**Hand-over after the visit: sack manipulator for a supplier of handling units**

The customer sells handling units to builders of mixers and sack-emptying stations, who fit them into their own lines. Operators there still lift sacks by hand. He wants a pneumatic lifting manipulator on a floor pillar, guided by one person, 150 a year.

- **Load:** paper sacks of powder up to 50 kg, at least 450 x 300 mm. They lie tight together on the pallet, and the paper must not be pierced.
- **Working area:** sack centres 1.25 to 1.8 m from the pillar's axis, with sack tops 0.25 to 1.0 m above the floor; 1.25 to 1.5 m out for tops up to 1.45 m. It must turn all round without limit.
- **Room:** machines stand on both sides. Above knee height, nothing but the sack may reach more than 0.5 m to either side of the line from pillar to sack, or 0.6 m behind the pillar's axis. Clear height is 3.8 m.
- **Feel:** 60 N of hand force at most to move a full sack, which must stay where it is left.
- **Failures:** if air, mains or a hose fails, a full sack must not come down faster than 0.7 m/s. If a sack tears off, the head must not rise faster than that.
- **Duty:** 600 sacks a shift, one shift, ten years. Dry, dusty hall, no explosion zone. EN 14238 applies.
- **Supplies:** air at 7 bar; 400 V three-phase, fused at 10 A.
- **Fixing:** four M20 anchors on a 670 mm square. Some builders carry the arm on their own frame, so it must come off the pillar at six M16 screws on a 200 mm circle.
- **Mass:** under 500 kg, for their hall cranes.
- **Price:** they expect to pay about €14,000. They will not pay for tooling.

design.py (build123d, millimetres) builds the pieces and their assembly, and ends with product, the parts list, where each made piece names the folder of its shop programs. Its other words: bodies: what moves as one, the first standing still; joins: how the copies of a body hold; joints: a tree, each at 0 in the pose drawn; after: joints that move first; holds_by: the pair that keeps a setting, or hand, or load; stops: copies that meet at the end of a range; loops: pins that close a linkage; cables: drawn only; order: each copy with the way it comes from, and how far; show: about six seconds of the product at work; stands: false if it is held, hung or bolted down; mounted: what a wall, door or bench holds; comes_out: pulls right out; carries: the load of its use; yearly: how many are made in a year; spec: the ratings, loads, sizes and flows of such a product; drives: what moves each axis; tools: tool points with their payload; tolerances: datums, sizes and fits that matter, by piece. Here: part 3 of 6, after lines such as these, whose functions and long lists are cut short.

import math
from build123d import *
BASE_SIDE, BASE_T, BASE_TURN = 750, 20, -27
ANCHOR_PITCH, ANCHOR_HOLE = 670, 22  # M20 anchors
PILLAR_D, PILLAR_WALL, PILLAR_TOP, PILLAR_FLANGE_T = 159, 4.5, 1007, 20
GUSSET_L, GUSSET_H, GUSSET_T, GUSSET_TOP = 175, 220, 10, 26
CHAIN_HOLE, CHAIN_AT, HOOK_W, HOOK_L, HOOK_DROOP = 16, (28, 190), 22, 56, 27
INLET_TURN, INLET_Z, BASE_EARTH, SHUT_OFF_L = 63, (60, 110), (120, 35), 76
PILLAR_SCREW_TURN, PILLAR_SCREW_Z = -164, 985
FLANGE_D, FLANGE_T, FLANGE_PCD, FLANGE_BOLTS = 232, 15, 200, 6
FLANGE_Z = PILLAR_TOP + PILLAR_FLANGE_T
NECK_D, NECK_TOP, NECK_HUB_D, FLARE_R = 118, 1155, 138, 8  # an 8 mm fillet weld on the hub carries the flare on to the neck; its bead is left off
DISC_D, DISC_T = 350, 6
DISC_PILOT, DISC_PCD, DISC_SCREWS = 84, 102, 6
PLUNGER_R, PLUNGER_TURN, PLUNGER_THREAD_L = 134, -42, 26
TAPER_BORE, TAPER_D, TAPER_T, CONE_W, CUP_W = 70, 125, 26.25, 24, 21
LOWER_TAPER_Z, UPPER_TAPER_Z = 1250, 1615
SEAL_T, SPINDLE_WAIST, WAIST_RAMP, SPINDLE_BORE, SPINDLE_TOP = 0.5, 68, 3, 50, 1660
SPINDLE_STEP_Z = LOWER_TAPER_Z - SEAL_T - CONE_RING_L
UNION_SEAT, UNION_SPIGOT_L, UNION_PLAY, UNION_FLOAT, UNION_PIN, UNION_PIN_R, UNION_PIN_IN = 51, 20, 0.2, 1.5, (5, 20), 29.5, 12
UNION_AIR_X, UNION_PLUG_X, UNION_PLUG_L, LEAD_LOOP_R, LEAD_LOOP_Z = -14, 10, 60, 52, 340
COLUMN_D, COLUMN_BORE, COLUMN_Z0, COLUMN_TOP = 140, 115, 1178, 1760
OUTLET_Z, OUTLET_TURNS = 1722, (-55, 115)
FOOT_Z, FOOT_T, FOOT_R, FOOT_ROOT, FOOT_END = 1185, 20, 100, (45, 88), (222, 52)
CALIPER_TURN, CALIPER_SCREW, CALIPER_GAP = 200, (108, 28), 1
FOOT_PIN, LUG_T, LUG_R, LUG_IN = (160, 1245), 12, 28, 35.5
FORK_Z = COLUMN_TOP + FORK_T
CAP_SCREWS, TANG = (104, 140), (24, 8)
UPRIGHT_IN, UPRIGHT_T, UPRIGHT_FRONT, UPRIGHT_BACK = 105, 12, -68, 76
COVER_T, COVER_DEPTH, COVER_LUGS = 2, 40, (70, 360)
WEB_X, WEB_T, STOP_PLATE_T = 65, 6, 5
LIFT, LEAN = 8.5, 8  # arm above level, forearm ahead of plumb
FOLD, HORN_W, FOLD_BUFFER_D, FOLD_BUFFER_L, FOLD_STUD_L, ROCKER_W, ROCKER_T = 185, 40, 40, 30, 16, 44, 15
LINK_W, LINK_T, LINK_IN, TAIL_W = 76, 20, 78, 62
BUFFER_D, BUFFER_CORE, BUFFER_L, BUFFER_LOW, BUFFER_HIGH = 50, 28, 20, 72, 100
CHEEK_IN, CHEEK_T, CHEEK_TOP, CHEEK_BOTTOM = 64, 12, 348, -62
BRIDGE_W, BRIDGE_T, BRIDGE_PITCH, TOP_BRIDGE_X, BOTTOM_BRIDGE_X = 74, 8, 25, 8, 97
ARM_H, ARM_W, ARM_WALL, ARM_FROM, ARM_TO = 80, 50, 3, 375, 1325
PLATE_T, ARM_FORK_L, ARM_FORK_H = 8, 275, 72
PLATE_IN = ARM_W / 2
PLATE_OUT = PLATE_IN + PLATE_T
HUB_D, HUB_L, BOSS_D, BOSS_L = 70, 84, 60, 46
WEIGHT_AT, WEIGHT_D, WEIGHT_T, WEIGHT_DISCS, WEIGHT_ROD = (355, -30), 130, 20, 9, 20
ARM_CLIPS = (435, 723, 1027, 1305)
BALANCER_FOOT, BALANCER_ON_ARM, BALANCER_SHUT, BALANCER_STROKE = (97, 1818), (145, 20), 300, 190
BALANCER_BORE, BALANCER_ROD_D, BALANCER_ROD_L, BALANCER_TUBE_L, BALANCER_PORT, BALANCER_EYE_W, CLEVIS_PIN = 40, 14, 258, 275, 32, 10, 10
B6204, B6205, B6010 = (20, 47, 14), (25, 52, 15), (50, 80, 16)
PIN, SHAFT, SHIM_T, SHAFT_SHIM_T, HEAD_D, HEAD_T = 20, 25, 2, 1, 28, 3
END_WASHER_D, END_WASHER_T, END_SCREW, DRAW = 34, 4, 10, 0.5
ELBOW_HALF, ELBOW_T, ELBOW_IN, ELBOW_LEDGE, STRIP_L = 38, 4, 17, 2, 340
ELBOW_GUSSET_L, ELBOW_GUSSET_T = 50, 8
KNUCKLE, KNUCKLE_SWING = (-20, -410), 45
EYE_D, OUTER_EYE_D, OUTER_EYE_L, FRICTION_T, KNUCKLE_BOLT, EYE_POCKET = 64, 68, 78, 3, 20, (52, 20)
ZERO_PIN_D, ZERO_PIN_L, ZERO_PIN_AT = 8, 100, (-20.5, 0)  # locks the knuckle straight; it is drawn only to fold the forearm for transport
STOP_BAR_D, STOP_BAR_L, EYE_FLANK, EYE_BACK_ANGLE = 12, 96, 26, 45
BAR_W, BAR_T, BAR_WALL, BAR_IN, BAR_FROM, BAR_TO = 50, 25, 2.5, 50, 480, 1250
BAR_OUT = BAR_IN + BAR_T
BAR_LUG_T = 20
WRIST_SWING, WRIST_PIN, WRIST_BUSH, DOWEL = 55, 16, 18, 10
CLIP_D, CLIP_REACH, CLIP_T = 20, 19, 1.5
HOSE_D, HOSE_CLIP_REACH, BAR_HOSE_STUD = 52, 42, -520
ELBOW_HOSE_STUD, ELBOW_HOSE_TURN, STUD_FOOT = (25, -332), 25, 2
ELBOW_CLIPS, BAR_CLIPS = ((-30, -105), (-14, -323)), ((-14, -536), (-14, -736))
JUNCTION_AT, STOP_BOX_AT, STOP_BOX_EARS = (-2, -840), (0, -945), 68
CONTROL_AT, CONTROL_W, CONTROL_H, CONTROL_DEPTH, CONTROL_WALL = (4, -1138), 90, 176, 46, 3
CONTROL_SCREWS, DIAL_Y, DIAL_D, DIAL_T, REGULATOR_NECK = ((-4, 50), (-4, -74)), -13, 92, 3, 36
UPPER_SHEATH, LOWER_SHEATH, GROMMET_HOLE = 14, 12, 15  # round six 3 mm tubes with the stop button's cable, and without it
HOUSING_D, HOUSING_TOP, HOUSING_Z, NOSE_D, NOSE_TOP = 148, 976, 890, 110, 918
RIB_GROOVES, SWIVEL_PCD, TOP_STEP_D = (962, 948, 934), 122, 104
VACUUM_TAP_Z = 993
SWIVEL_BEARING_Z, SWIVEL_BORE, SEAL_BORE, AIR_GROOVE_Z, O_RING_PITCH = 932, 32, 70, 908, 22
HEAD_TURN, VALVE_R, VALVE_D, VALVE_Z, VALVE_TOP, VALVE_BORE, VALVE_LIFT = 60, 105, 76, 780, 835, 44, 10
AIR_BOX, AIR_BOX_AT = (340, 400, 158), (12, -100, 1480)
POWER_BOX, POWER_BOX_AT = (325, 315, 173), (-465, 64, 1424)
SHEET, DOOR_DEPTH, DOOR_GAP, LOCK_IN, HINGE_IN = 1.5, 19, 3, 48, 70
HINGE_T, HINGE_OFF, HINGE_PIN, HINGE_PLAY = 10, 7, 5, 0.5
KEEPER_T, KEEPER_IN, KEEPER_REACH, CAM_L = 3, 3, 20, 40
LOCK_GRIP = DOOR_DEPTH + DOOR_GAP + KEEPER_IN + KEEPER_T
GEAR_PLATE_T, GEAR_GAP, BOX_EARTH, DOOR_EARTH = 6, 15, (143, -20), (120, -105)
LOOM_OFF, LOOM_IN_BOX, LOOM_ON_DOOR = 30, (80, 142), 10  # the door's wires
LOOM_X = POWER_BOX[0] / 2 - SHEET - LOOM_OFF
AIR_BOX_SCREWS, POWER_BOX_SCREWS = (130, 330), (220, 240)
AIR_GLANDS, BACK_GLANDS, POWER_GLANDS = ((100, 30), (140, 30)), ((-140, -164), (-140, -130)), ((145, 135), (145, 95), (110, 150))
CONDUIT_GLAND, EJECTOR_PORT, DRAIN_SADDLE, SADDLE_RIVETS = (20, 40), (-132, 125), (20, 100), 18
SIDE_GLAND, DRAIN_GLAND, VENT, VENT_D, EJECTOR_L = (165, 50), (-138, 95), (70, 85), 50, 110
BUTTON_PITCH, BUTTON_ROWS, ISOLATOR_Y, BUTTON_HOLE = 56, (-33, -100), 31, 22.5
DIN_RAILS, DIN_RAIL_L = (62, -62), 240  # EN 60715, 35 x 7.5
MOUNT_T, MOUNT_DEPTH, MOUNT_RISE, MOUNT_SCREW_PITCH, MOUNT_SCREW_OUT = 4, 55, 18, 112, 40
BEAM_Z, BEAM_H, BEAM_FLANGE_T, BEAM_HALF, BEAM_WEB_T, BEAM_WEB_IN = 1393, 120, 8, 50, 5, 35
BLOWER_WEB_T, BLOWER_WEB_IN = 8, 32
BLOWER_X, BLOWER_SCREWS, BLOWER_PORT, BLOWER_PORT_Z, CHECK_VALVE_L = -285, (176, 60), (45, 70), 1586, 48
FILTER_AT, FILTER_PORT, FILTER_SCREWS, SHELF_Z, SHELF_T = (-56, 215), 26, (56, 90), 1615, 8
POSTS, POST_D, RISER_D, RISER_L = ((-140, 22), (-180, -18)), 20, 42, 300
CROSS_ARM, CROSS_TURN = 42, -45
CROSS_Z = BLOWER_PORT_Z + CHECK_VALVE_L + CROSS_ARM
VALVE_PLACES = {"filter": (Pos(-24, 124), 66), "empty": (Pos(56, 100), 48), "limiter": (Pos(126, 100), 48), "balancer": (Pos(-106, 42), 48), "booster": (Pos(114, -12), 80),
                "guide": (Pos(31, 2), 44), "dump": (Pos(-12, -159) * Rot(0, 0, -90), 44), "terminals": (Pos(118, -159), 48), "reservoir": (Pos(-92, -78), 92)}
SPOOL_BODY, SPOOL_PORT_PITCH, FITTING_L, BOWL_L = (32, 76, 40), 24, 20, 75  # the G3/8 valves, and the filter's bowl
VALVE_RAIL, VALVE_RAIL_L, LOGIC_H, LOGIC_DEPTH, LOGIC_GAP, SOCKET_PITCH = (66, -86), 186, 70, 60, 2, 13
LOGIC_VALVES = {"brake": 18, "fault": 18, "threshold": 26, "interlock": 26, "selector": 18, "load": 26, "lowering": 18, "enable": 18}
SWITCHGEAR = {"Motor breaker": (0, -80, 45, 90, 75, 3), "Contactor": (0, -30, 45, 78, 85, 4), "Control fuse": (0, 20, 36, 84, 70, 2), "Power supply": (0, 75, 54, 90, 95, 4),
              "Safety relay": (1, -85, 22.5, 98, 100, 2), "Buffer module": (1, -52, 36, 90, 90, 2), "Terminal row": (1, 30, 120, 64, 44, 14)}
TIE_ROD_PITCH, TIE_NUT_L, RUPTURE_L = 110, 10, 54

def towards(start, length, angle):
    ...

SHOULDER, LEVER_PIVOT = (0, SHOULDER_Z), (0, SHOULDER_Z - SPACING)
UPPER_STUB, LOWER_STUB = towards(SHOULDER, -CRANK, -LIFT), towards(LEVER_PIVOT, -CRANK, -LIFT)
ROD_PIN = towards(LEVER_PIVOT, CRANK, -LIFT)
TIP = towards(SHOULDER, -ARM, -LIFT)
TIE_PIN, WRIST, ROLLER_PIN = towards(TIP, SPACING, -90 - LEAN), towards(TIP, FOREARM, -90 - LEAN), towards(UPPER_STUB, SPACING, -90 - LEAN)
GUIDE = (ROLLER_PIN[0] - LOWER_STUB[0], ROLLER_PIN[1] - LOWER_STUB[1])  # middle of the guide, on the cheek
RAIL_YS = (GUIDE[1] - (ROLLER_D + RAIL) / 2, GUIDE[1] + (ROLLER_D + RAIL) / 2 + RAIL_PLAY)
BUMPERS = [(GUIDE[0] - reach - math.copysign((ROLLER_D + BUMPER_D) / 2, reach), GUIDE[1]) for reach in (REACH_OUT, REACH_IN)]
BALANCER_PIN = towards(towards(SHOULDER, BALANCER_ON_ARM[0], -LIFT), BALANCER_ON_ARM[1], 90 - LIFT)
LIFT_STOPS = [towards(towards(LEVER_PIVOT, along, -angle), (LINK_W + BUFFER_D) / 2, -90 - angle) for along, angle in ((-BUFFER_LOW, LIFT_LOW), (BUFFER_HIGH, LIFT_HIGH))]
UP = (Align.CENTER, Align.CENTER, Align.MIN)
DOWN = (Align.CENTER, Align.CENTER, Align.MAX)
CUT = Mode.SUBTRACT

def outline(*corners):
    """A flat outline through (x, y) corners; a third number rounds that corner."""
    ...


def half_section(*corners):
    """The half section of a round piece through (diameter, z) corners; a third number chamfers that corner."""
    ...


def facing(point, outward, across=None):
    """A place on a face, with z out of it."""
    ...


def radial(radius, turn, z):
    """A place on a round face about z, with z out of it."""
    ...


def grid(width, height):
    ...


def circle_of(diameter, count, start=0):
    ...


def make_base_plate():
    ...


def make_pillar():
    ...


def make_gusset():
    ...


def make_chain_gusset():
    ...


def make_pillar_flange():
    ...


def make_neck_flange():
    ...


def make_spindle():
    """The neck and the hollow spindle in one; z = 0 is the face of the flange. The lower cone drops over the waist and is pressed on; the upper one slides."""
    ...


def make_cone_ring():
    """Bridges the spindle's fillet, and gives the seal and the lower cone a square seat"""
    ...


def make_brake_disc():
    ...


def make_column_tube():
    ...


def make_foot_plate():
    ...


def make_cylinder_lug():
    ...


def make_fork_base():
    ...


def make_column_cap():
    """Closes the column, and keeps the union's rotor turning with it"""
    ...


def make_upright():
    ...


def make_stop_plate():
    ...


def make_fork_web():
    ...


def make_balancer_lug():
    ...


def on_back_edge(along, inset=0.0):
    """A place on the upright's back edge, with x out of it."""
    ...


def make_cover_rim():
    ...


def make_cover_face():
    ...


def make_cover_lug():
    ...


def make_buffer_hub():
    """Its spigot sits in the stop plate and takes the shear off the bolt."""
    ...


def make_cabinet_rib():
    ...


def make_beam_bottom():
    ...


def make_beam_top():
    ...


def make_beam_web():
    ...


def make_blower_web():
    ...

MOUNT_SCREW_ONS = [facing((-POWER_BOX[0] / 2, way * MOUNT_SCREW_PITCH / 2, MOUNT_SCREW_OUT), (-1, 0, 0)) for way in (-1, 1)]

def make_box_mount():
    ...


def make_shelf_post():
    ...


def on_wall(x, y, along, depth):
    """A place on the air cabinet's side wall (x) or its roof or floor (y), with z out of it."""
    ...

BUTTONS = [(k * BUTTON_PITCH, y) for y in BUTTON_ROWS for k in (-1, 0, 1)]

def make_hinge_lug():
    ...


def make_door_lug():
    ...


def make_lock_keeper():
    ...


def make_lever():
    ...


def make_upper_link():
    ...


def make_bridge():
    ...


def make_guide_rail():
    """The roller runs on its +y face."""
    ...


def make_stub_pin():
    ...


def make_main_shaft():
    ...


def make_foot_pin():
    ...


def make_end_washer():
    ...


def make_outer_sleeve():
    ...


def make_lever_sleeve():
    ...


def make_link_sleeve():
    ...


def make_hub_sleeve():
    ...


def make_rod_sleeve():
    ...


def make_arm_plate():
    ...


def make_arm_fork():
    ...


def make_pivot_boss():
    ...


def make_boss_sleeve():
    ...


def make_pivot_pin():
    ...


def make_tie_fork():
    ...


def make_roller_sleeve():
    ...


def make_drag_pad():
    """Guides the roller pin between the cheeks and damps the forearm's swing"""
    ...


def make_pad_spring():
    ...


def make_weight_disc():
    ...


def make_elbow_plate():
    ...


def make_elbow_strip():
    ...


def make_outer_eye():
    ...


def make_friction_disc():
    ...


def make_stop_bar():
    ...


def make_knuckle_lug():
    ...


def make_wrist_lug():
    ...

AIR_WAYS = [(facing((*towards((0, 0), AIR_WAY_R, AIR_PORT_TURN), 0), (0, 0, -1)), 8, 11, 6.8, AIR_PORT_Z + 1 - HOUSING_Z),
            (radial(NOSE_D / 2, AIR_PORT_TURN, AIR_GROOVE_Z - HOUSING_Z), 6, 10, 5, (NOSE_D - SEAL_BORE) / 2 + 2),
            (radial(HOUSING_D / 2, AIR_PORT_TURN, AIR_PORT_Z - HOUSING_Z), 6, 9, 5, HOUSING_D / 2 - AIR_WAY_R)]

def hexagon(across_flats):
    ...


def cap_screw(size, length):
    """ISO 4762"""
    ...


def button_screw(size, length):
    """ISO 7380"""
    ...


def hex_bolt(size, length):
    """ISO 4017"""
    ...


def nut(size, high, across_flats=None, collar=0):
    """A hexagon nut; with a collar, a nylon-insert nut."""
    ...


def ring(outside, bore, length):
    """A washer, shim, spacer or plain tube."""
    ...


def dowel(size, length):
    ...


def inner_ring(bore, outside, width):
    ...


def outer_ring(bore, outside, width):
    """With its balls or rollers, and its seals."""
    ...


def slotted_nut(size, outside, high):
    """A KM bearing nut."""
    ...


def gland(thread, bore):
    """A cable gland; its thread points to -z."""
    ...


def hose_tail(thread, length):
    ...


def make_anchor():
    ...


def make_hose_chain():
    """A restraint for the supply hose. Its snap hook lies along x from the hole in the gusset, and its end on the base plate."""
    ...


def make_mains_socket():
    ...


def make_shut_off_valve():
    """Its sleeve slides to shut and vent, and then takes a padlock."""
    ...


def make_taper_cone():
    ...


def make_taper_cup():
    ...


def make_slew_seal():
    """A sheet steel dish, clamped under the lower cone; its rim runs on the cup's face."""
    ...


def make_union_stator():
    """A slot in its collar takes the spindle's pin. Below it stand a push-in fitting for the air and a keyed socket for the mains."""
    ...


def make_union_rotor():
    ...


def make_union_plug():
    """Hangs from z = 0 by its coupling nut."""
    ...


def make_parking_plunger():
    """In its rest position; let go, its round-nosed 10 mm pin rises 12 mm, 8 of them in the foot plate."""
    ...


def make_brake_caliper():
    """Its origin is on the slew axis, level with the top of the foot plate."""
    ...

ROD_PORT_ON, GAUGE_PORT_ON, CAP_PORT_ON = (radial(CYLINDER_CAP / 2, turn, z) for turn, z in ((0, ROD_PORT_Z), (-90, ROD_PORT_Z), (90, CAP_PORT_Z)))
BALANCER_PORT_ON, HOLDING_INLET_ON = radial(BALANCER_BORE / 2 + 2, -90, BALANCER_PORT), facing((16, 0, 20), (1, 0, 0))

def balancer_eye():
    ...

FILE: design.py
def make_balancer_tube():
    """Along z from its eye, whose axis is y. The rod side is fed from a port in the rear cap."""
    floor, outside, guide = BALANCER_SHUT - BALANCER_ROD_L, BALANCER_BORE + 4, BALANCER_ROD_D + 0.1
    with BuildPart() as tube:
        add(balancer_eye())
        revolve(half_section((0, 8), (9, 8), (9, 22), (outside, 22, 4), (outside, BALANCER_TUBE_L, 2), (guide, BALANCER_TUBE_L), (guide, floor + BALANCER_STROKE + 20),
                             (BALANCER_BORE, floor + BALANCER_STROKE + 20), (BALANCER_BORE, floor), (0, floor)), Axis.Z)
        with Locations(BALANCER_PORT_ON):
            Hole(10 / 2, 9)  # G1/8
    return tube.part


def make_balancer_rod():
    """Its origin is the middle of its eye."""
    with BuildPart() as rod:
        add(balancer_eye())
        revolve(half_section((0, -8), (9, -8), (9, -14), (BALANCER_ROD_D, -14), (BALANCER_ROD_D, 20 - BALANCER_ROD_L), (BALANCER_BORE - 0.1, 20 - BALANCER_ROD_L),
                             (BALANCER_BORE - 0.1, -BALANCER_ROD_L), (0, -BALANCER_ROD_L)), Axis.Z)
    return rod.part


def make_blower():
    """Side-channel blower with its motor upright; its origin is the middle of its foot, which faces -y."""
    axis, port, low = 130, BLOWER_PORT_Z - BEAM_Z - BEAM_H / 2, -150
    with BuildPart() as blower:
        with Locations((0, axis, 0)):
            add(revolve(half_section((0, low), (226, low, 22), (226, low + 76, 16), (130, low + 76), (130, 85), (138, 85), (138, 130, 12), (0, 130)), Axis.Z, mode=Mode.PRIVATE))
        with Locations((0, axis, low + 76)):
            with PolarLocations(66, 12, 15):
                Box(10, 3, 158, align=UP)
        with Locations((0, axis + 80, 20)):
            Box(80, 44, 80)
        with Locations(*[(way * BLOWER_PORT[0], BLOWER_PORT[1], low + 60) for way in (-1, 1)]):
            Cylinder(28, port - low - 60, align=UP)
        Box(BLOWER_SCREWS[0] + 24, 8, BLOWER_SCREWS[1] + 30, align=(Align.CENTER, Align.MIN, Align.CENTER))
        Box(120, BLOWER_PORT[1], 60, align=(Align.CENTER, Align.MIN, Align.CENTER))
        with Locations(*[(way * BLOWER_PORT[0], BLOWER_PORT[1], port) for way in (-1, 1)]):
            Hole(42 / 2, 24)  # G1 1/4
        with Locations(*[facing((x, 0, z), (0, 1, 0)) for x, z in grid(*BLOWER_SCREWS)]):
            Hole(9 / 2, 9)
    return blower.part


CROSS_PORTS = [Pos(0, 0, CROSS_ARM), radial(CROSS_ARM, 0, 0), radial(CROSS_ARM, 180, 0)]


def make_vacuum_check_valve():
    with BuildPart() as valve:
        revolve(half_section((0, -16), (42, -16), (42, 0), (52, 0), (52, CHECK_VALVE_L, 1), (0, CHECK_VALVE_L)), Axis.Z)
        extrude(hexagon(55), 14)
        with Locations((0, 0, CHECK_VALVE_L)):
            CounterBoreHole(34 / 2, 42 / 2, 18)  # G1 1/4
    return valve.part


def make_vacuum_cross():
    with BuildPart() as cross:
        revolve(half_section((0, -CROSS_ARM - 16), (42, -CROSS_ARM - 16), (42, -CROSS_ARM), (58, -CROSS_ARM), (58, -30), (52, -28), (52, 28), (58, 30), (58, CROSS_ARM), (0, CROSS_ARM)), Axis.Z)
        with Locations(Rot(0, 90, 0)):
            Cylinder(26, 70)
            with Locations((0, 0, 6 - CROSS_ARM), (0, 0, CROSS_ARM - 6)):
                Cylinder(29, 12)
        Hole(34 / 2)
        with Locations(Rot(0, 90, 0)):
            Hole(34 / 2)
        with Locations(*CROSS_PORTS):
            Hole(42 / 2, 16)  # G1 1/4
    return cross.part


def make_relief_valve():
    with BuildPart() as valve:
        revolve(half_section((0, -14), (42, -14), (42, 0), (34, 0), (34, 42), (22, 46), (22, 66), (28, 66), (28, 80, 2), (0, 80)), Axis.Z)
        extrude(hexagon(46), 12)
        with Locations(facing((0, 0, 28), (0, 1, 0))):
            Hole(5)
    return valve.part


def make_vacuum_filter():
    """Hangs from z = 0."""
    with BuildPart() as can:
        revolve(half_section((0, -320), (130, -320, 12), (130, -110), (96, -74), (96, -12), (130, -12), (130, 0), (0, 0)), Axis.Z)
        revolve(half_section((0, -317), (126, -317, 11), (126, -112), (90, -76), (90, -20), (0, -20)), Axis.Z, mode=CUT)
        with Locations((-FILTER_PORT, 0, -20)):
            Cylinder(18, 72, align=DOWN)
        with Locations((-FILTER_PORT + 10, 0, -92)):
            Cylinder(30, 200, align=DOWN)  # the cartridge
        with Locations((-FILTER_PORT, 0), (FILTER_PORT, 0)):
            Cylinder((RISER_D - 4.2) / 2, SHELF_T + 30, align=UP)
        with Locations((-FILTER_PORT, 0, SHELF_T + 30), (FILTER_PORT, 0, SHELF_T + 30)):
            Cylinder(15, SHELF_T + 52, align=DOWN, mode=CUT)
        with Locations(*grid(*FILTER_SCREWS)):
            Hole(6 / 2, 12.5)
    return can.part


def make_hose_cuff():
    with BuildPart() as cuff:
        revolve(half_section((RISER_D - 2.2, -25), (HOSE_D + 6, -25, 3), (HOSE_D + 6, 30, 3), (HOSE_D, 30), (HOSE_D, 3), (RISER_D - 6, 3), (RISER_D - 6, 0), (RISER_D - 2.2, 0)), Axis.Z)
    return cuff.part


def door_seal(width, height):
    """Stuck inside the door's rim, and as thick as it is sold: the cabinet's edge, z = 0, squeezes it by a third."""
    with BuildPart() as seal:
        with BuildSketch(Plane.XY.offset(-DOOR_GAP / 2)):
            RectangleRounded(width, height, 2)
        extrude(amount=1.5 * DOOR_GAP)
        with Locations((0, 0, DOOR_GAP)):
            Box(width - 2 * SHEET, height - 2 * SHEET, 8, align=UP)
        Box(width - 12, height - 12, 40, mode=CUT)
    return seal.part


def loom_saddle():
    """The wires run along y, LOOM_OFF above its foot."""
    with BuildPart() as saddle:
        Box(25, 25, 3, align=UP)
        Box(6, 10, LOOM_OFF, align=UP)
        with Locations(facing((0, 0, LOOM_OFF), (0, 1, 0))):
            Cylinder(15.5, 10)
            Cylinder(14, 10, mode=CUT)
    return saddle.part


def make_lock_housing():
    """z = 0 is the door's face."""
    with BuildPart() as housing:
        revolve(half_section((12.1, 2 - LOCK_GRIP), (22, 2 - LOCK_GRIP, 1), (22, 0), (26, 0), (26, 4), (20, 6), (20, 18, 1), (12.1, 18), (12.1, -5.9), (16.1, -5.9), (16.1, -10.1), (12.1, -10.1)), Axis.Z)
    return housing.part


def make_lock_plug():
    with BuildPart() as plug:  # with its key
        revolve(half_section((0, -LOCK_GRIP), (12, -LOCK_GRIP), (12, -10), (16, -10), (16, -6), (12, -6), (12, 20), (0, 20)), Axis.Z)
        with Locations((0, 0, -LOCK_GRIP)):
            Box(8, 8, 4, align=DOWN)
        with BuildSketch(Plane.YZ):
            with Locations((0, 29.5)):
                RectangleRounded(22, 21, 8)
        extrude(amount=1.5, both=True)
    return plug.part


def make_lock_cam():
    with BuildPart() as cam:  # with its screw's head; the sloping edge draws the door in
        with BuildSketch(Plane.XY.offset(-2.5)) as blade:
            with Locations((9 - (CAM_L + 9) / 2, 0)):
                SlotOverall(CAM_L + 9, 18)
        extrude(blade.sketch, 2.5, taper=55)
        extrude(blade.sketch, -1.5)
        extrude(Pos(0, 0, -4) * hexagon(13), -4)
        Box(8, 8, 4, align=DOWN, mode=CUT)
    return cam.part


def make_button():
    with BuildPart() as button:
        revolve(half_section((0, -14), (22, -14), (22, 0), (30, 0), (30, 9, 2), (24, 9), (24, 14, 2), (0, 14)), Axis.Z)
    return button.part


def contact_block(width, height, depth):
    """The ring nut and contacts behind a 22 mm button or switch."""
    with BuildPart() as block:
        Cylinder(15, 14, align=UP)
        with Locations((0, 0, 14)):
            Box(width, height, depth - 14, align=UP)
        Cylinder(11, 14, align=UP, mode=CUT)
        with Locations(*[(x, y, depth) for x, y in grid(width / 2, height - 12)]):
            Hole(3, 4)
    return block.part


def make_isolator_plate():
    with BuildPart() as plate:
        with BuildSketch():
            RectangleRounded(58, 58, 4)
            Circle(BUTTON_HOLE / 2, mode=CUT)
        extrude(amount=6)
    return plate.part


def make_isolator_knob():
    with BuildPart() as knob:
        revolve(half_section((0, -20), (22, -20), (22, 0), (42, 0), (40, 10, 2), (0, 10)), Axis.Z)
        with BuildSketch(Plane.XY.offset(10)):
            SlotOverall(40, 11, rotation=90)
        extrude(amount=16)
    return knob.part


def din_section():
    """EN 60715 top hat rail, 35 x 7.5"""
    half = [(13.5, 0), (13.5, 6.5), (17.5, 6.5), (17.5, 7.5), (12.5, 7.5), (12.5, 1)]
    with BuildSketch(Plane.YZ) as sketch:
        add(outline(*half, *[(-x, y) for x, y in reversed(half)]))
    return sketch.sketch


def din_rail(length):
    with BuildPart() as rail:
        extrude(din_section(), length / 2, both=True)
        with Locations(*[(way * (length / 2 - 10), 0) for way in (-1, 1)]):
            Hole(5.5 / 2)
    return rail.part


def rail_unit(width, height, depth, poles):
    """Switchgear that clips on the rail: a stepped case with a row of terminals above and below."""
    with BuildPart() as unit:
        with Locations((0, 0, 4)):
            Box(width, height, 0.7 * depth, align=UP)
            Box(width, 45, depth, align=UP)
        Box(width, 33.6, 7.5, align=UP, mode=CUT)
        extrude(din_section(), width, both=True, mode=CUT)
        with Locations(*[((k + 0.5) * width / poles - width / 2, way * (height + 45) / 4, 4 + 0.7 * depth) for k in range(poles) for way in (-1, 1)]):
            Hole(2.5, 8)
    return unit.part


def valve_foot(pitch):
    with BuildSketch() as sketch:
        RectangleRounded(pitch + 12, 22, 3)
        with Locations((-pitch / 2, 0), (pitch / 2, 0)):
            Circle(5.5 / 2, mode=CUT)
    return sketch.sketch


PORT_DROP, DRAIN_DROP = -14, BOWL_L + 7


def regulator(pitch, bowl=False, piloted=False):
    """A pressure regulator on its bracket, with bonnet and gauge; with a bowl, a filter regulator."""
    side = pitch - 13
    with BuildPart() as unit:
        extrude(valve_foot(pitch), 3)
        with Locations((0, 0, 3)):
            Box(side, 0.8 * side, side, align=UP)
        with Locations(facing((0, 0, 3 + side / 2), (0, 1, 0))):
            Cylinder(0.45 * side, 0.8 * side, align=UP)
            Cylinder(0.32 * side, 0.8 * side + 24, align=UP)
            if bowl:
                Cylinder(0.42 * side, BOWL_L, align=DOWN)
                Cylinder(6.5, DRAIN_DROP + 7, align=DOWN)
        if bowl:
            with Locations((0, -DRAIN_DROP, 21 + side / 2)):  # the drain's elbow
                Cylinder(5.5, 18, align=DOWN)
                Hole(3, 10)
        with Locations((0, 0, 3 + side)):
            Cylinder(14, 14, align=UP)
        with Locations(*[(way * (side / 2 + 5), PORT_DROP, 3 + side / 2) for way in (-1, 1)]):
            Box(14, 14, 22)  # elbow fittings
        with Locations(*[(way * (side / 2 + 6), PORT_DROP, 14 + side / 2) for way in (-1, 1)]):
            Hole(5, 10)
        if piloted:
            with Locations((0, 0.8 * side + 12, 3 + 0.82 * side), (-22, -PORT_DROP, 3 + side)):
                Hole(3, 8)  # the pilot port, and a second outlet
    return unit.part


def make_terminal_block():
    pitch = VALVE_PLACES["terminals"][1]
    with BuildPart() as unit:
        extrude(valve_foot(pitch), 3)
        with Locations((0, 0, 3)):
            Box(pitch - 13, 26, 30, align=UP)
        with Locations(*[(k * (pitch - 13) / 3, 0, 33) for k in (-1, 0, 1)]):
            Hole(5, 10)
    return unit.part


SPOOL_PORTS = {k: Pos(0, k * SPOOL_PORT_PITCH, 3 + SPOOL_BODY[2]) for k in (-1, 0, 1)}
SPOOL_PILOT, COIL_L = Pos(0, SPOOL_BODY[1] / 2 + 13, SPOOL_BODY[2]), 44


def spool_valve(name, coil=False):
    """A G3/8 valve with push-in fittings in two ports. The solenoid valve has a silencer in the third, and the air-piloted one takes the throttle there."""
    with BuildPart() as unit:
        extrude(valve_foot(VALVE_PLACES[name][1]), 3)
        with Locations((0, 0, 3)):
            Box(*SPOOL_BODY, align=UP)
        for k in (-1, 0):
            extrude(SPOOL_PORTS[k] * hexagon(19), 8)
            with Locations(SPOOL_PORTS[k]):
                Cylinder(17 / 2, FITTING_L, align=UP)
                Cylinder(5, FITTING_L, align=UP, mode=CUT)
        with Locations(SPOOL_PORTS[1]):
            Cylinder(9, 30, align=UP) if coil else Hole(16.7 / 2, 11)
        with Locations(SPOOL_PILOT):
            Box(28, 26, 34, align=DOWN)
            if coil:
                Box(28, 22, COIL_L, align=UP)
        with Locations(SPOOL_PILOT * Pos(0, 0, coil * COIL_L)):
            Hole(2, 8)
    return unit.part


THROTTLE_OUTLET_ON = facing((24, 0, 30), (1, 0, 0))


def make_throttle_valve():
    """A banjo with its needle on top."""
    with BuildPart() as valve:
        revolve(half_section((0, -9), (16.7, -9, 0.5), (16.7, 0), (18, 0), (18, 40, 1), (6, 40), (6, 46), (12, 46), (12, 54, 1), (0, 54)), Axis.Z)
        extrude(hexagon(19), 8)
        with Locations(THROTTLE_OUTLET_ON):
            Cylinder(6, 24, align=DOWN)
            Hole(3, 10)
    return valve.part


def logic_valve(width):
    """Its five ports stand in a column: the common one in the middle, and the pilots or the coil's plug at the ends."""
    with BuildPart() as unit:
        with Locations((0, 0, 4)):
            Box(width, LOGIC_H, LOGIC_DEPTH - 10, align=UP)
        Box(width, 33.6, 7.5, align=UP, mode=CUT)
        extrude(din_section(), width, both=True, mode=CUT)
        with Locations((0, 0, LOGIC_DEPTH)):
            with GridLocations(SOCKET_PITCH, SOCKET_PITCH, width // SOCKET_PITCH, 5):
                Cylinder(5.5, 6, align=DOWN)
                Hole(3, 12)
    return unit.part


RESERVOIR_PORTS = [66 - 18 * k for k in range(7)]


def make_reservoir():
    with BuildPart() as tank:
        extrude(valve_foot(VALVE_PLACES["reservoir"][1]), 3)
        Box(30, 22, 12, align=UP)
        with Locations(facing((0, 0, 44), (0, 1, 0))):
            add(revolve(half_section((0, -62), (76, -62, 12), (76, 86, 12), (0, 86)), Axis.Z, mode=Mode.PRIVATE))
            add(revolve(half_section((0, -60), (72, -60, 11), (72, 84, 11), (0, 84)), Axis.Z, mode=Mode.PRIVATE), mode=CUT)
        with Locations(*[(0, y, 78) for y in RESERVOIR_PORTS]):
            Cylinder(8, 14, align=UP)
            Cylinder(5, 14, align=UP, mode=CUT)
    return tank.part


def make_wrist_bush():
    with BuildPart() as bush:
        revolve(half_section((WRIST_PIN + 0.05, -2), (24, -2), (24, 0), (WRIST_BUSH, 0), (WRIST_BUSH, BAR_LUG_T, 0.4), (WRIST_PIN + 0.05, BAR_LUG_T)), Axis.Z)
    return bush.part


def make_wrist_screw():
    """ISO 7379 shoulder screw; z = 0 is its shoulder."""
    with BuildPart() as screw:
        revolve(half_section((0, -18), (12, -18, 1), (12, 0), (WRIST_PIN, 0), (WRIST_PIN, 25), (24, 25), (24, 36, 1), (0, 36)), Axis.Z)
        extrude(Pos(0, 0, 36) * hexagon(8), -6, mode=CUT)
    return screw.part


def make_junction():
    with BuildPart() as junction:
        with BuildSketch():
            RectangleRounded(38, 22, 4)
        extrude(amount=24)
        with Locations(facing((-6, 0, 12), (0, 1, 0))):
            Cylinder(11.5, 24, align=UP)
            Cylinder(UPPER_SHEATH / 2 + 1, 18, align=DOWN)
        with Locations((0, 0, 24)):
            CounterBoreHole(5.5 / 2, 10 / 2, 20)
    return junction.part


def make_stop_base():
    with BuildPart() as base:
        with BuildSketch():
            RectangleRounded(20, STOP_BOX_EARS + 14, 4)
            with Locations((-16, 0)):
                Rectangle(70, 30)
            with Locations((0, -STOP_BOX_EARS / 2), (0, STOP_BOX_EARS / 2)):
                Circle(5.5 / 2, mode=CUT)
        extrude(amount=4)
        with BuildSketch(Plane.YZ.offset(-64)):
            with Locations((0, 28)):
                RectangleRounded(48, 48, 5)
        extrude(amount=44)
    return base.part


def make_stop_cover():
    with BuildPart() as cover:
        with BuildSketch(Plane.YZ.offset(-20)):
            with Locations((0, 28)):
                RectangleRounded(48, 48, 5)
        extrude(amount=50, taper=5)
    return cover.part


def make_stop_button():
    with BuildPart() as button:
        revolve(half_section((0, 0), (22, 0), (22, 10), (34, 12), (34, 22), (24, 28), (0, 30)), Axis.Z)
    return button.part


def make_balance_regulator():
    """Behind the panel, z = 0, with its neck through it."""
    with BuildPart() as body:
        revolve(half_section((0, -36), (46, -36, 3), (46, 0), (REGULATOR_NECK, 0), (REGULATOR_NECK, 24), (12, 24), (12, 32), (16, 32), (16, 36), (0, 36)), Axis.Z)
    return body.part


def make_balance_knob():
    with BuildPart() as knob:
        revolve(half_section((12.1, 0), (35, 0), (34, 22, 3), (0, 22), (0, 12.1), (16.1, 12.1), (16.1, 7.9), (12.1, 7.9)), Axis.Z)
        with PolarLocations(18.5, 10):
            Cylinder(2.5, 22, align=UP, mode=CUT)
    return knob.part


def make_gauge():
    with BuildPart() as gauge:
        revolve(half_section((0, -12), (12, -12), (12, 0), (50, 0), (50, 12), (40, 20), (0, 22)), Axis.Z)
    return gauge.part


def make_release_button():
    with BuildPart() as button:
        revolve(half_section((0, -14), (12, -14), (12, 0), (24, 0), (24, 4), (18, 4), (18, 11, 2), (0, 11)), Axis.Z)
    return button.part


def make_release_actuator():
    """A round air cylinder of 32 bore with a spring return; z = 0 is its front face."""
    with BuildPart() as actuator:
        revolve(half_section((10.1, -12), (22, -12), (22, 0), (38, 0), (38, 16), (35, 16), (35, 94), (38, 94), (38, 108, 2), (0, 108), (0, 62), (32, 62), (32, 50 - VALVE_LIFT), (10.1, 50 - VALVE_LIFT)), Axis.Z)
        with Locations(radial(19, 90, 101)):
            Hole(6 / 2, 8)
    return actuator.part


def make_release_rod():
    with BuildPart() as rod:
        tip = VALVE_Z - 7 - VALVE_TOP
        revolve(half_section((0, tip), (10, tip, 0.6), (10, 50), (31.9, 50), (31.9, 62), (0, 62)), Axis.Z)
    return rod.part


def make_sack():
    """The load: it hangs from the lip, z = 0, and droops at its ends."""
    half = [(0, 276, 6, -128), (80, 278, 6, -129), (150, 282, 3, -131), (200, 288, -18, -133), (232, 290, -52, -130), (248, 280, -92, -118)]  # x, width, top, bottom
    with BuildPart() as sack:
        for x, width, top, bottom in [(-row[0], *row[1:]) for row in half[:0:-1]] + half:
            with BuildSketch(Plane.YZ.offset(x)):
                with Locations((0, (top + bottom) / 2)):
                    RectangleRounded(width, top - bottom, 0.42 * (top - bottom))
        loft()
        split(bisect_by=Plane.XY, keep=Keep.BOTTOM)
    return sack.part


# ---------------------------------------------------------------- places
def side(point, angle=0):
    """A place in the arm's plane: x at that angle above +x, z towards the near side."""
    return Pos(point[0], 0, point[1]) * Rot(90, 0, 0) * Rot(0, 0, angle)


FLIP = Rot(180, 0, 0)


def outward(frame, distance):
    """Near and far, each with its z pointing away from the arm's plane."""
    return [frame * Pos(0, 0, distance), frame * FLIP * Pos(0, 0, distance)]


def inward(frame, distance):
    return [place * FLIP for place in outward(frame, distance)]


def abreast(frame, inside, thickness):
    """Two like plates, near and far."""
    return [frame * Pos(0, 0, inside), frame * Pos(0, 0, -inside - thickness)]


def on(frame, points, z=0):
    return [frame * Pos(x, y, z) for x, y in points]


def between(foot, top):
    """A place at the foot, in the arm's plane, with z towards the top."""
    return Pos(foot[0], 0, foot[1]) * Rot(0, math.degrees(math.atan2(top[0] - foot[0], top[1] - foot[1])), 0)


def height(z):
    return Pos(0, 0, z)


BASE_AT = Rot(0, 0, BASE_TURN)
GUSSET_ATS = [BASE_AT * Rot(0, 0, turn) * Pos(PILLAR_D / 2, GUSSET_T / 2, BASE_T) * Rot(90, 0, 0) for turn in (225, 315, 45, 135)]
INLET_ATS, OUTLET_ATS = [radial(PILLAR_D / 2, INLET_TURN, z) for z in INLET_Z], [radial(COLUMN_D / 2, turn, OUTLET_Z) for turn in OUTLET_TURNS]
UPRIGHT_AT, FOOT_PIN_AT = side((0, FORK_Z)), side(FOOT_PIN)

ARM_AT, LEVER_AT, CARRIER_AT = side(SHOULDER, -LIFT), side(LEVER_PIVOT, -LIFT), side(LOWER_STUB)
ROCKER_AT, FOREARM_AT, TIE_AT = side(UPPER_STUB, -LEAN), side(TIP, -LEAN), side(TIE_PIN, -LIFT)
ROLLER_AT, ROD_PIN_AT, WRIST_AT = side(ROLLER_PIN), side(ROD_PIN), side(WRIST, -LEAN)
KNUCKLE_AT, WEIGHT_PLACE = FOREARM_AT * Pos(*KNUCKLE), ARM_AT * Pos(*WEIGHT_AT)
ELBOW_GUSSET_ATS = [KNUCKLE_AT * Rot(0, 0, turn) * facing((-off, math.sqrt((EYE_D / 2) ** 2 - off ** 2), 0), (-1, 0, 0), (0, 0, 1))
                    for turn, off in ((0, EYE_FLANK - ELBOW_LEDGE - ELBOW_GUSSET_T), (-EYE_BACK_ANGLE, ELBOW_LEDGE))]
BOSS_ATS = [side(p) for p in (UPPER_STUB, ROLLER_PIN, TIP, TIE_PIN)]
PIN_ATS = [side(p) for p in (UPPER_STUB, TIP, TIE_PIN)]
STUB_ATS, SHAFT_ATS = [side(LOWER_STUB), side(UPPER_STUB)], [side(LEVER_PIVOT), side(SHOULDER)]
BARREL_AT, BALANCER_AT = between(FOOT_PIN, ROD_PIN), between(BALANCER_FOOT, BALANCER_PIN)
CLEVIS_ATS = [side(BALANCER_FOOT), side(BALANCER_PIN)]
RUPTURE_AT, OVERSPEED_AT, HOLDING_AT = BARREL_AT * ROD_PORT_ON, BARREL_AT * CAP_PORT_ON, BALANCER_AT * BALANCER_PORT_ON
BLOCKING_AT = RUPTURE_AT * height(RUPTURE_L)
ROCKER_WEB_AT, ZERO_PIN_PLACE = ROCKER_AT * height(-ROCKER_T / 2), KNUCKLE_AT * Pos(*ZERO_PIN_AT) * FLIP
NECK_AT, PILLAR_SCREW_AT = Rot(0, 0, PLUNGER_TURN), radial(PILLAR_D / 2, PILLAR_SCREW_TURN, PILLAR_SCREW_Z)
PLUNGER_AT, UNION_AT = Pos(*towards((0, 0), PLUNGER_R, PLUNGER_TURN), NECK_TOP), NECK_AT * height(SPINDLE_TOP)
CALIPER_AT = height(FOOT_Z + FOOT_T) * Rot(0, 0, CALIPER_TURN)
AIR_AT = facing(AIR_BOX_AT, (0, -1, 0), (1, 0, 0))
POWER_AT = facing(POWER_BOX_AT, (-1, 0, 0), (0, -1, 0))
BOXES = [(AIR_AT, AIR_BOX), (POWER_AT, POWER_BOX)]
DOOR_ATS = [frame * height(box[2] + DOOR_GAP + DOOR_DEPTH) for frame, box in BOXES]
HINGE_ATS = [frame * Pos(box[0] / 2 + HINGE_OFF, way * (box[1] / 2 - HINGE_IN), box[2] + DOOR_GAP / 2) for frame, box in BOXES for way in (-1, 1)]
KEEPER_ATS = [frame * Pos(-box[0] / 2, 0, box[2] - KEEPER_IN - KEEPER_T) for frame, box in BOXES]
LOCK_ATS = [at * Pos(LOCK_IN - box[0] / 2, 0) for at, (_, box) in zip(DOOR_ATS, BOXES)]
GEAR_Z = SHEET + GEAR_GAP + GEAR_PLATE_T
VALVE_ATS = {name: AIR_AT * height(GEAR_Z) * at for name, (at, _) in VALVE_PLACES.items()}
LOGIC_ONS = {name: Pos(*VALVE_RAIL, GEAR_Z) * Pos(sum(list(LOGIC_VALVES.values())[:k]) + (k + 1) * LOGIC_GAP + (width - VALVE_RAIL_L) / 2, 0) for k, (name, width) in enumerate(LOGIC_VALVES.items())}
THROTTLE_AT = VALVE_ATS["guide"] * SPOOL_PORTS[1]
DIN_ATS = on(POWER_AT, [(0, y) for y in DIN_RAILS], GEAR_Z)
GLAND_ATS = [*[AIR_AT * on_wall(0, 1, *at) for at in AIR_GLANDS], *[at * FLIP for at in on(AIR_AT, BACK_GLANDS)],
             *[POWER_AT * facing((x, -POWER_BOX[1] / 2, z), (0, -1, 0)) for x, z in POWER_GLANDS], AIR_AT * on_wall(1, 0, *SIDE_GLAND), AIR_AT * on_wall(0, -1, *DRAIN_GLAND)]
CONDUIT_GLAND_AT, VENT_AT, DRAIN_SADDLE_AT = AIR_AT * on_wall(0, 1, *CONDUIT_GLAND), AIR_AT * on_wall(0, -1, *VENT), AIR_AT * on_wall(-1, 0, *DRAIN_SADDLE)
BULKHEAD_AT = AIR_AT * Pos(*EJECTOR_PORT) * FLIP
BEHIND_SHEET = height(-SHEET) * FLIP
EJECTOR_AT, MOUNT_AT = BULKHEAD_AT * BEHIND_SHEET, POWER_AT * Pos(0, MOUNT_RISE) * Rot(0, 180, 0)
EARTH_ATS = [POWER_AT * Pos(*BOX_EARTH, SHEET), DOOR_ATS[1] * Pos(*DOOR_EARTH) * BEHIND_SHEET * Rot(0, 0, 180), Rot(0, 0, INLET_TURN) * Pos(*BASE_EARTH, BASE_T) * Rot(0, 0, -90)]
SADDLE_ATS = [POWER_AT * facing((LOOM_X + LOOM_OFF, *LOOM_IN_BOX), (-1, 0, 0), (0, 0, 1)), DOOR_ATS[1] * Pos(LOOM_X, LOOM_ON_DOOR) * BEHIND_SHEET]
BLOWER_AT = Pos(BLOWER_X, BLOWER_WEB_IN + BLOWER_WEB_T, BEAM_Z + BEAM_H / 2)
CROSS_AT = Pos(BLOWER_X + BLOWER_PORT[0], BLOWER_WEB_IN + BLOWER_WEB_T + BLOWER_PORT[1], CROSS_Z) * Rot(0, 0, CROSS_TURN)
RISER_AT = Pos(FILTER_AT[0] + FILTER_PORT, FILTER_AT[1], SHELF_Z + SHELF_T)
TAIL_ATS, FILTER_IN_AT = [CROSS_AT * CROSS_PORTS[0], CROSS_AT * CROSS_PORTS[1], BULKHEAD_AT], Pos(FILTER_AT[0] - FILTER_PORT, FILTER_AT[1], SHELF_Z + SHELF_T)
BRIDGE_ATS = [CARRIER_AT * facing((TOP_BRIDGE_X, CHEEK_TOP, 0), (0, 1, 0), (1, 0, 0)), CARRIER_AT * facing((BOTTOM_BRIDGE_X, CHEEK_BOTTOM, 0), (0, -1, 0), (1, 0, 0))]
RAIL_ATS = [CARRIER_AT * facing((GUIDE[0], y, near * CHEEK_IN), (0, 0, -near), (-near * up, 0, 0)) for near in (1, -1) for y, up in zip(RAIL_YS, (1, -1))]
COVER_ATS = abreast(UPRIGHT_AT, UPRIGHT_IN + UPRIGHT_T, COVER_DEPTH)
CLIP_ATS = [*[ARM_AT * facing((-x, ARM_H / 2, 10), (0, 1, 0), (0, 0, -1)) for x in ARM_CLIPS], *on(FOREARM_AT, ELBOW_CLIPS, ELBOW_IN + ELBOW_T), *on(FOREARM_AT, BAR_CLIPS, BAR_OUT)]
HOSE_STUD_ATS = [FOREARM_AT * Pos(*ELBOW_HOSE_STUD, -ELBOW_IN - ELBOW_T) * FLIP * Rot(0, 0, 180 + ELBOW_HOSE_TURN), FOREARM_AT * facing((BAR_W / 2, BAR_HOSE_STUD, -BAR_IN - BAR_T / 2), (1, 0, 0), (0, 0, -1))]
HOSE_CLIP_ATS = [HOSE_STUD_ATS[0] * Pos(-HOSE_CLIP_REACH, 0, STUD_FOOT), HOSE_STUD_ATS[1] * Pos(-HOSE_CLIP_REACH, 0, STUD_FOOT + CLIP_T) * FLIP]
STOP_BOX_PLACE, CONTROL_PLACE = FOREARM_AT * Pos(*STOP_BOX_AT, BAR_OUT), FOREARM_AT * Pos(*CONTROL_AT, BAR_OUT + 2)
DIAL_AT = CONTROL_PLACE * Pos(0, DIAL_Y, CONTROL_DEPTH)
TOOL_AT = Pos(WRIST[0], 0, 0)
HEAD_AT = TOOL_AT * Rot(0, 0, HEAD_TURN)
VALVE_AT, VACUUM_TAP_AT = HEAD_AT * Pos(-VALVE_R, 0, 0), TOOL_AT * radial(TOP_STEP_D / 2, 90, VACUUM_TAP_Z)
*AIR_WAY_ATS, AIR_PORT_AT = [HEAD_AT * height(HOUSING_Z) * at for at, *_ in AIR_WAYS]
SWIVEL_BEARING_ATS = [TOOL_AT * height(SWIVEL_BEARING_Z + k * B6010[2]) for k in (0, 1)]
TAPER_ATS = [height(LOWER_TAPER_Z), height(UPPER_TAPER_Z + TAPER_T) * FLIP]
SHAFT_ENDS = [*outward(SHAFT_ATS[0], UPRIGHT_IN + UPRIGHT_T), *outward(SHAFT_ATS[1], UPRIGHT_IN + UPRIGHT_T), *outward(FOOT_PIN_AT, LUG_IN + LUG_T), *outward(ROD_PIN_AT, LINK_IN + LINK_T),
              *[place for at in STUB_ATS for place in outward(at, LINK_IN + B6204[2] + SHIM_T)], *[outward(at, PLATE_OUT)[1] for at in PIN_ATS]]
STACK_END = PLATE_OUT + WEIGHT_DISCS * WEIGHT_T
HOOK_AT = GUSSET_ATS[0] * facing((*CHAIN_AT, GUSSET_T / 2), (0, 1, 0), (1, 0, 0))


if __name__ == "__main__":
    gusset, cylinder_lug, upright, stop_plate = make_gusset(), make_cylinder_lug(), make_upright(), make_stop_plate()
    cover_rim, cover_face, cover_lug, buffer_hub = make_cover_rim(), make_cover_face(), make_cover_lug(), make_buffer_hub()
    cabinet_rib, shelf_post, hinge_lug, door_lug, lock_keeper = make_cabinet_rib(), make_shelf_post(), make_hinge_lug(), make_door_lug(), make_lock_keeper()
    lever, upper_link, bridge, guide_rail, stub_pin = make_lever(), make_upper_link(), make_bridge(), make_guide_rail(), make_stub_pin()
    main_shaft, end_washer, outer_sleeve, link_sleeve, rod_sleeve = make_main_shaft(), make_end_washer(), make_outer_sleeve(), make_link_sleeve(), make_rod_sleeve()
    arm_plate, arm_fork, pivot_boss, boss_sleeve, pivot_pin = make_arm_plate(), make_arm_fork(), make_pivot_boss(), make_boss_sleeve(), make_pivot_pin()
    tie_fork, roller_sleeve, drag_pad, pad_spring, weight_disc = make_tie_fork(), make_roller_sleeve(), make_drag_pad(), make_pad_spring(), make_weight_disc()
    elbow_plate, elbow_strip, outer_eye, friction_disc = make_elbow_plate(), make_elbow_strip(), make_outer_eye(), make_friction_disc()
    stop_bar, knuckle_lug, wrist_lug, button = make_stop_bar(), make_knuckle_lug(), make_wrist_lug(), make_button()

    def each(part, places):
        return [place * part for place in places]

    def on_hinges(box, way, lower, upper):
        """Places at that box's two hinges, so far above their middles, with z up (way 1) or down."""
        return [at * facing((0, y, 0), (0, way, 0), (-1, 0, 0)) for at, y in zip(HINGE_ATS[2 * box:], (lower, upper))]

    def valve(name):
        return AIR_AT * LOGIC_ONS[name] * logic_valve(LOGIC_VALVES[name])

    def switchgear(name):
        rail, x, *sizes = SWITCHGEAR[name]
        return DIN_ATS[rail] * Pos(x, 0) * rail_unit(*sizes)

    ANCHOR_ATS = on(BASE_AT, grid(ANCHOR_PITCH, ANCHOR_PITCH))
    SMALL_BEARING_ATS = [*[place for at in BOSS_ATS[:2] for place in outward(at, BOSS_L / 2 - B6204[2])], *[place for at in STUB_ATS for place in outward(at, LINK_IN)]]
    ELBOW_BEARING_ATS = [place for at in BOSS_ATS[2:] for place in outward(at, BOSS_L / 2 - B6204[2])]
    LARGE_BEARING_ATS, HUB_BEARING_ATS = [place for at in SHAFT_ATS for place in outward(at, LINK_IN)], outward(SHAFT_ATS[1], HUB_L / 2 - B6205[2])
    STOP_ATS = [inward(side(stop), UPRIGHT_IN - STOP_PLATE_T)[k] for k in (0, 1) for stop in LIFT_STOPS]
    LUG_ATS = [at * on_back_edge(along) * Pos(0, 0, COVER_DEPTH / 2) * Rot(0, 90, 0) * Rot(0, 0, turn) for at, turn in zip(COVER_ATS, (180, 0)) for along in COVER_LUGS]
    BUMPER_ATS = [inward(CARRIER_AT * Pos(*at), CHEEK_IN)[k] for k in (0, 1) for at in BUMPERS]
    BUTTON_ATS = on(DOOR_ATS[1], BUTTONS)
    GEAR_SCREW_ATS = [*on(AIR_AT, grid(*AIR_BOX_SCREWS)), *on(POWER_AT, grid(*POWER_BOX_SCREWS))]

    assembly = Compound(children=[
        # Pillar
        BASE_AT * make_base_plate(),  # Base plate-1
        Rot(0, 0, INLET_TURN) * height(BASE_T) * make_pillar(),  # Pillar-1
        GUSSET_ATS[0] * make_chain_gusset(),  # Chain gusset-1
        *each(gusset, GUSSET_ATS[1:]),  # Gusset
        BASE_AT * height(PILLAR_TOP) * make_pillar_flange(),  # Pillar flange-1
        *each(make_anchor(), ANCHOR_ATS),  # Anchor
        *each(ring(60, 22, 4), [at * height(BASE_T) for at in ANCHOR_ATS]),  # Anchor washer
        *each(nut(20, 18), [at * height(BASE_T + 4) for at in ANCHOR_ATS]),  # Anchor nut
        INLET_ATS[0] * make_shut_off_valve(),  # Shut-off valve-1
        PILLAR_SCREW_AT * hex_bolt(10, 12),  # Pillar screw-1
        INLET_ATS[1] * make_mains_socket(),  # Mains socket-1
        HOOK_AT * make_hose_chain(),  # Hose chain-1
        BASE_AT * height(FLANGE_Z) * make_neck_flange(),  # Neck flange-1
        NECK_AT * height(FLANGE_Z) * make_spindle(),  # Spindle-1
        NECK_AT * height(NECK_TOP) * make_brake_disc(),  # Brake disc-1
        *each(cap_screw(8, 20), on(NECK_AT, circle_of(DISC_PCD, DISC_SCREWS), NECK_TOP + DISC_T)),  # Disc screw
        *each(hex_bolt(16, 35), on(BASE_AT, circle_of(FLANGE_PCD, FLANGE_BOLTS), FLANGE_Z + FLANGE_T)),  # Flange bolt
        PLUNGER_AT * make_parking_plunger(),  # Parking plunger-1
        PLUNGER_AT * height(DISC_T) * nut(16, 8),  # Plunger nut-1
        height(SPINDLE_STEP_Z) * make_cone_ring(),  # Cone ring-1
        height(LOWER_TAPER_Z - SEAL_T) * make_slew_seal(),  # Slew seal-1
        *each(make_taper_cone(), TAPER_ATS),  # Slew bearing cone
        height(UPPER_TAPER_Z + TAPER_T) * slotted_nut(TAPER_BORE, 92, 12),  # Slew nut-1
        UNION_AT * Pos(UNION_PIN_R, 0, -UNION_PIN_IN) * dowel(*UNION_PIN),  # Union pin-1
        UNION_AT * make_union_stator(),  # Union stator-1
        UNION_AT * Pos(UNION_PLUG_X, 0, -UNION_SPIGOT_L) * make_union_plug(),  # Union plug-1
        # Column
        height(COLUMN_Z0) * make_column_tube(),  # Column tube-1
        *each(make_taper_cup(), TAPER_ATS),  # Slew bearing cup
        height(SPINDLE_TOP) * make_union_rotor(),  # Union rotor-1
        *each(gland(16, 10), OUTLET_ATS),  # Column gland
        height(FOOT_Z) * make_foot_plate(),  # Foot plate-1
        *each(cylinder_lug, abreast(FOOT_PIN_AT, LUG_IN, LUG_T)),  # Cylinder lug
        FOOT_PIN_AT * make_foot_pin(),  # Foot pin-1
        CALIPER_AT * make_brake_caliper(),  # Brake caliper-1
        *each(cap_screw(10, 25), on(CALIPER_AT, [(CALIPER_SCREW[0], way * CALIPER_SCREW[1]) for way in (-1, 1)], 10)),  # Caliper screw
        height(COLUMN_TOP) * make_fork_base(),  # Fork base-1
        height(FORK_Z) * make_column_cap(),  # Column cap-1
        *each(button_screw(5, 10), on(height(FORK_Z + 2), grid(*CAP_SCREWS))),  # Cap screw
        *each(upright, abreast(UPRIGHT_AT, UPRIGHT_IN, UPRIGHT_T)),  # Upright
        *each(stop_plate, abreast(UPRIGHT_AT, UPRIGHT_IN - STOP_PLATE_T, STOP_PLATE_T)),  # Stop plate
        facing((WEB_X, 0, FORK_Z), (1, 0, 0), (0, 1, 0)) * make_fork_web(),  # Fork web-1
        *each(make_balancer_lug(), abreast(CLEVIS_ATS[0], PLATE_IN, PLATE_T)),  # Balancer lug
        *each(buffer_hub, STOP_ATS),  # Buffer hub
        *each(ring(BUFFER_D, BUFFER_CORE, BUFFER_L), STOP_ATS),  # Lift buffer
        *each(hex_bolt(12, 35), [at * height(-STOP_PLATE_T - UPRIGHT_T) * FLIP for at in STOP_ATS]),  # Buffer bolt
        *each(cover_rim, COVER_ATS),  # Cover rim
        *each(cover_face, abreast(UPRIGHT_AT, UPRIGHT_IN + UPRIGHT_T + COVER_DEPTH, COVER_T)),  # Cover face
        *each(cover_lug, [at * height(-COVER_T - 8) for at in LUG_ATS]),  # Cover lug
        *each(button_screw(6, 12), LUG_ATS),  # Cover screw
        *each(main_shaft, SHAFT_ATS),  # Main shaft
        *each(end_washer, SHAFT_ENDS),  # End washer
        *each(hex_bolt(END_SCREW, 20), [at * height(END_WASHER_T) for at in SHAFT_ENDS]),  # Thread-locked end screw
        *each(outer_sleeve, [place for at in SHAFT_ATS for place in outward(at, LINK_IN + B6205[2])]),  # Outer sleeve
        *each(ring(SHAFT + 10, SHAFT + 0.1, SHAFT_SHIM_T), [place for at in SHAFT_ATS for place in inward(at, UPRIGHT_IN)]),  # Shaft shim
        SHAFT_ATS[0] * height(-LINK_IN) * make_lever_sleeve(),  # Lever sleeve-1
        *each(link_sleeve, outward(SHAFT_ATS[1], HUB_L / 2)),  # Link sleeve
        SHAFT_ATS[1] * height(B6205[2] - HUB_L / 2) * make_hub_sleeve(),  # Hub sleeve-1
        *each(inner_ring(*B6205), LARGE_BEARING_ATS),  # Shaft bearing inner
        *each(outer_ring(*B6205), LARGE_BEARING_ATS),  # Shaft bearing outer
        *each(inner_ring(*B6205), HUB_BEARING_ATS),  # Hub bearing inner
        *each(outer_ring(*B6205), HUB_BEARING_ATS),  # Hub bearing outer
        # Beam, blower and filter
        height(BEAM_Z) * make_beam_bottom(),  # Beam bottom-1
        height(BEAM_Z + BEAM_H - BEAM_FLANGE_T) * make_beam_top(),  # Beam top-1
        side((0, BEAM_Z + BEAM_H / 2)) * height(BEAM_WEB_IN) * make_beam_web(),  # Beam web-1
        side((0, BEAM_Z + BEAM_H / 2)) * height(-BLOWER_WEB_IN - BLOWER_WEB_T) * make_blower_web(),  # Blower web-1
        MOUNT_AT * make_box_mount(),  # Box mount-1
        *each(hex_bolt(8, 10), [MOUNT_AT * place for place in MOUNT_SCREW_ONS]),  # Mount screw
        BLOWER_AT * make_blower(),  # Blower-1
        *each(cap_screw(8, 16), [BLOWER_AT * facing((x, 8, z), (0, 1, 0)) for x, z in grid(*BLOWER_SCREWS)]),  # Blower screw
        CROSS_AT * height(BLOWER_PORT_Z - CROSS_Z) * make_vacuum_check_valve(),  # Vacuum check valve-1
        CROSS_AT * make_vacuum_cross(),  # Vacuum cross-1
        CROSS_AT * CROSS_PORTS[2] * make_relief_valve(),  # Relief valve-1
        *each(hose_tail(42, 14), TAIL_ATS[:2]),  # Hose tail
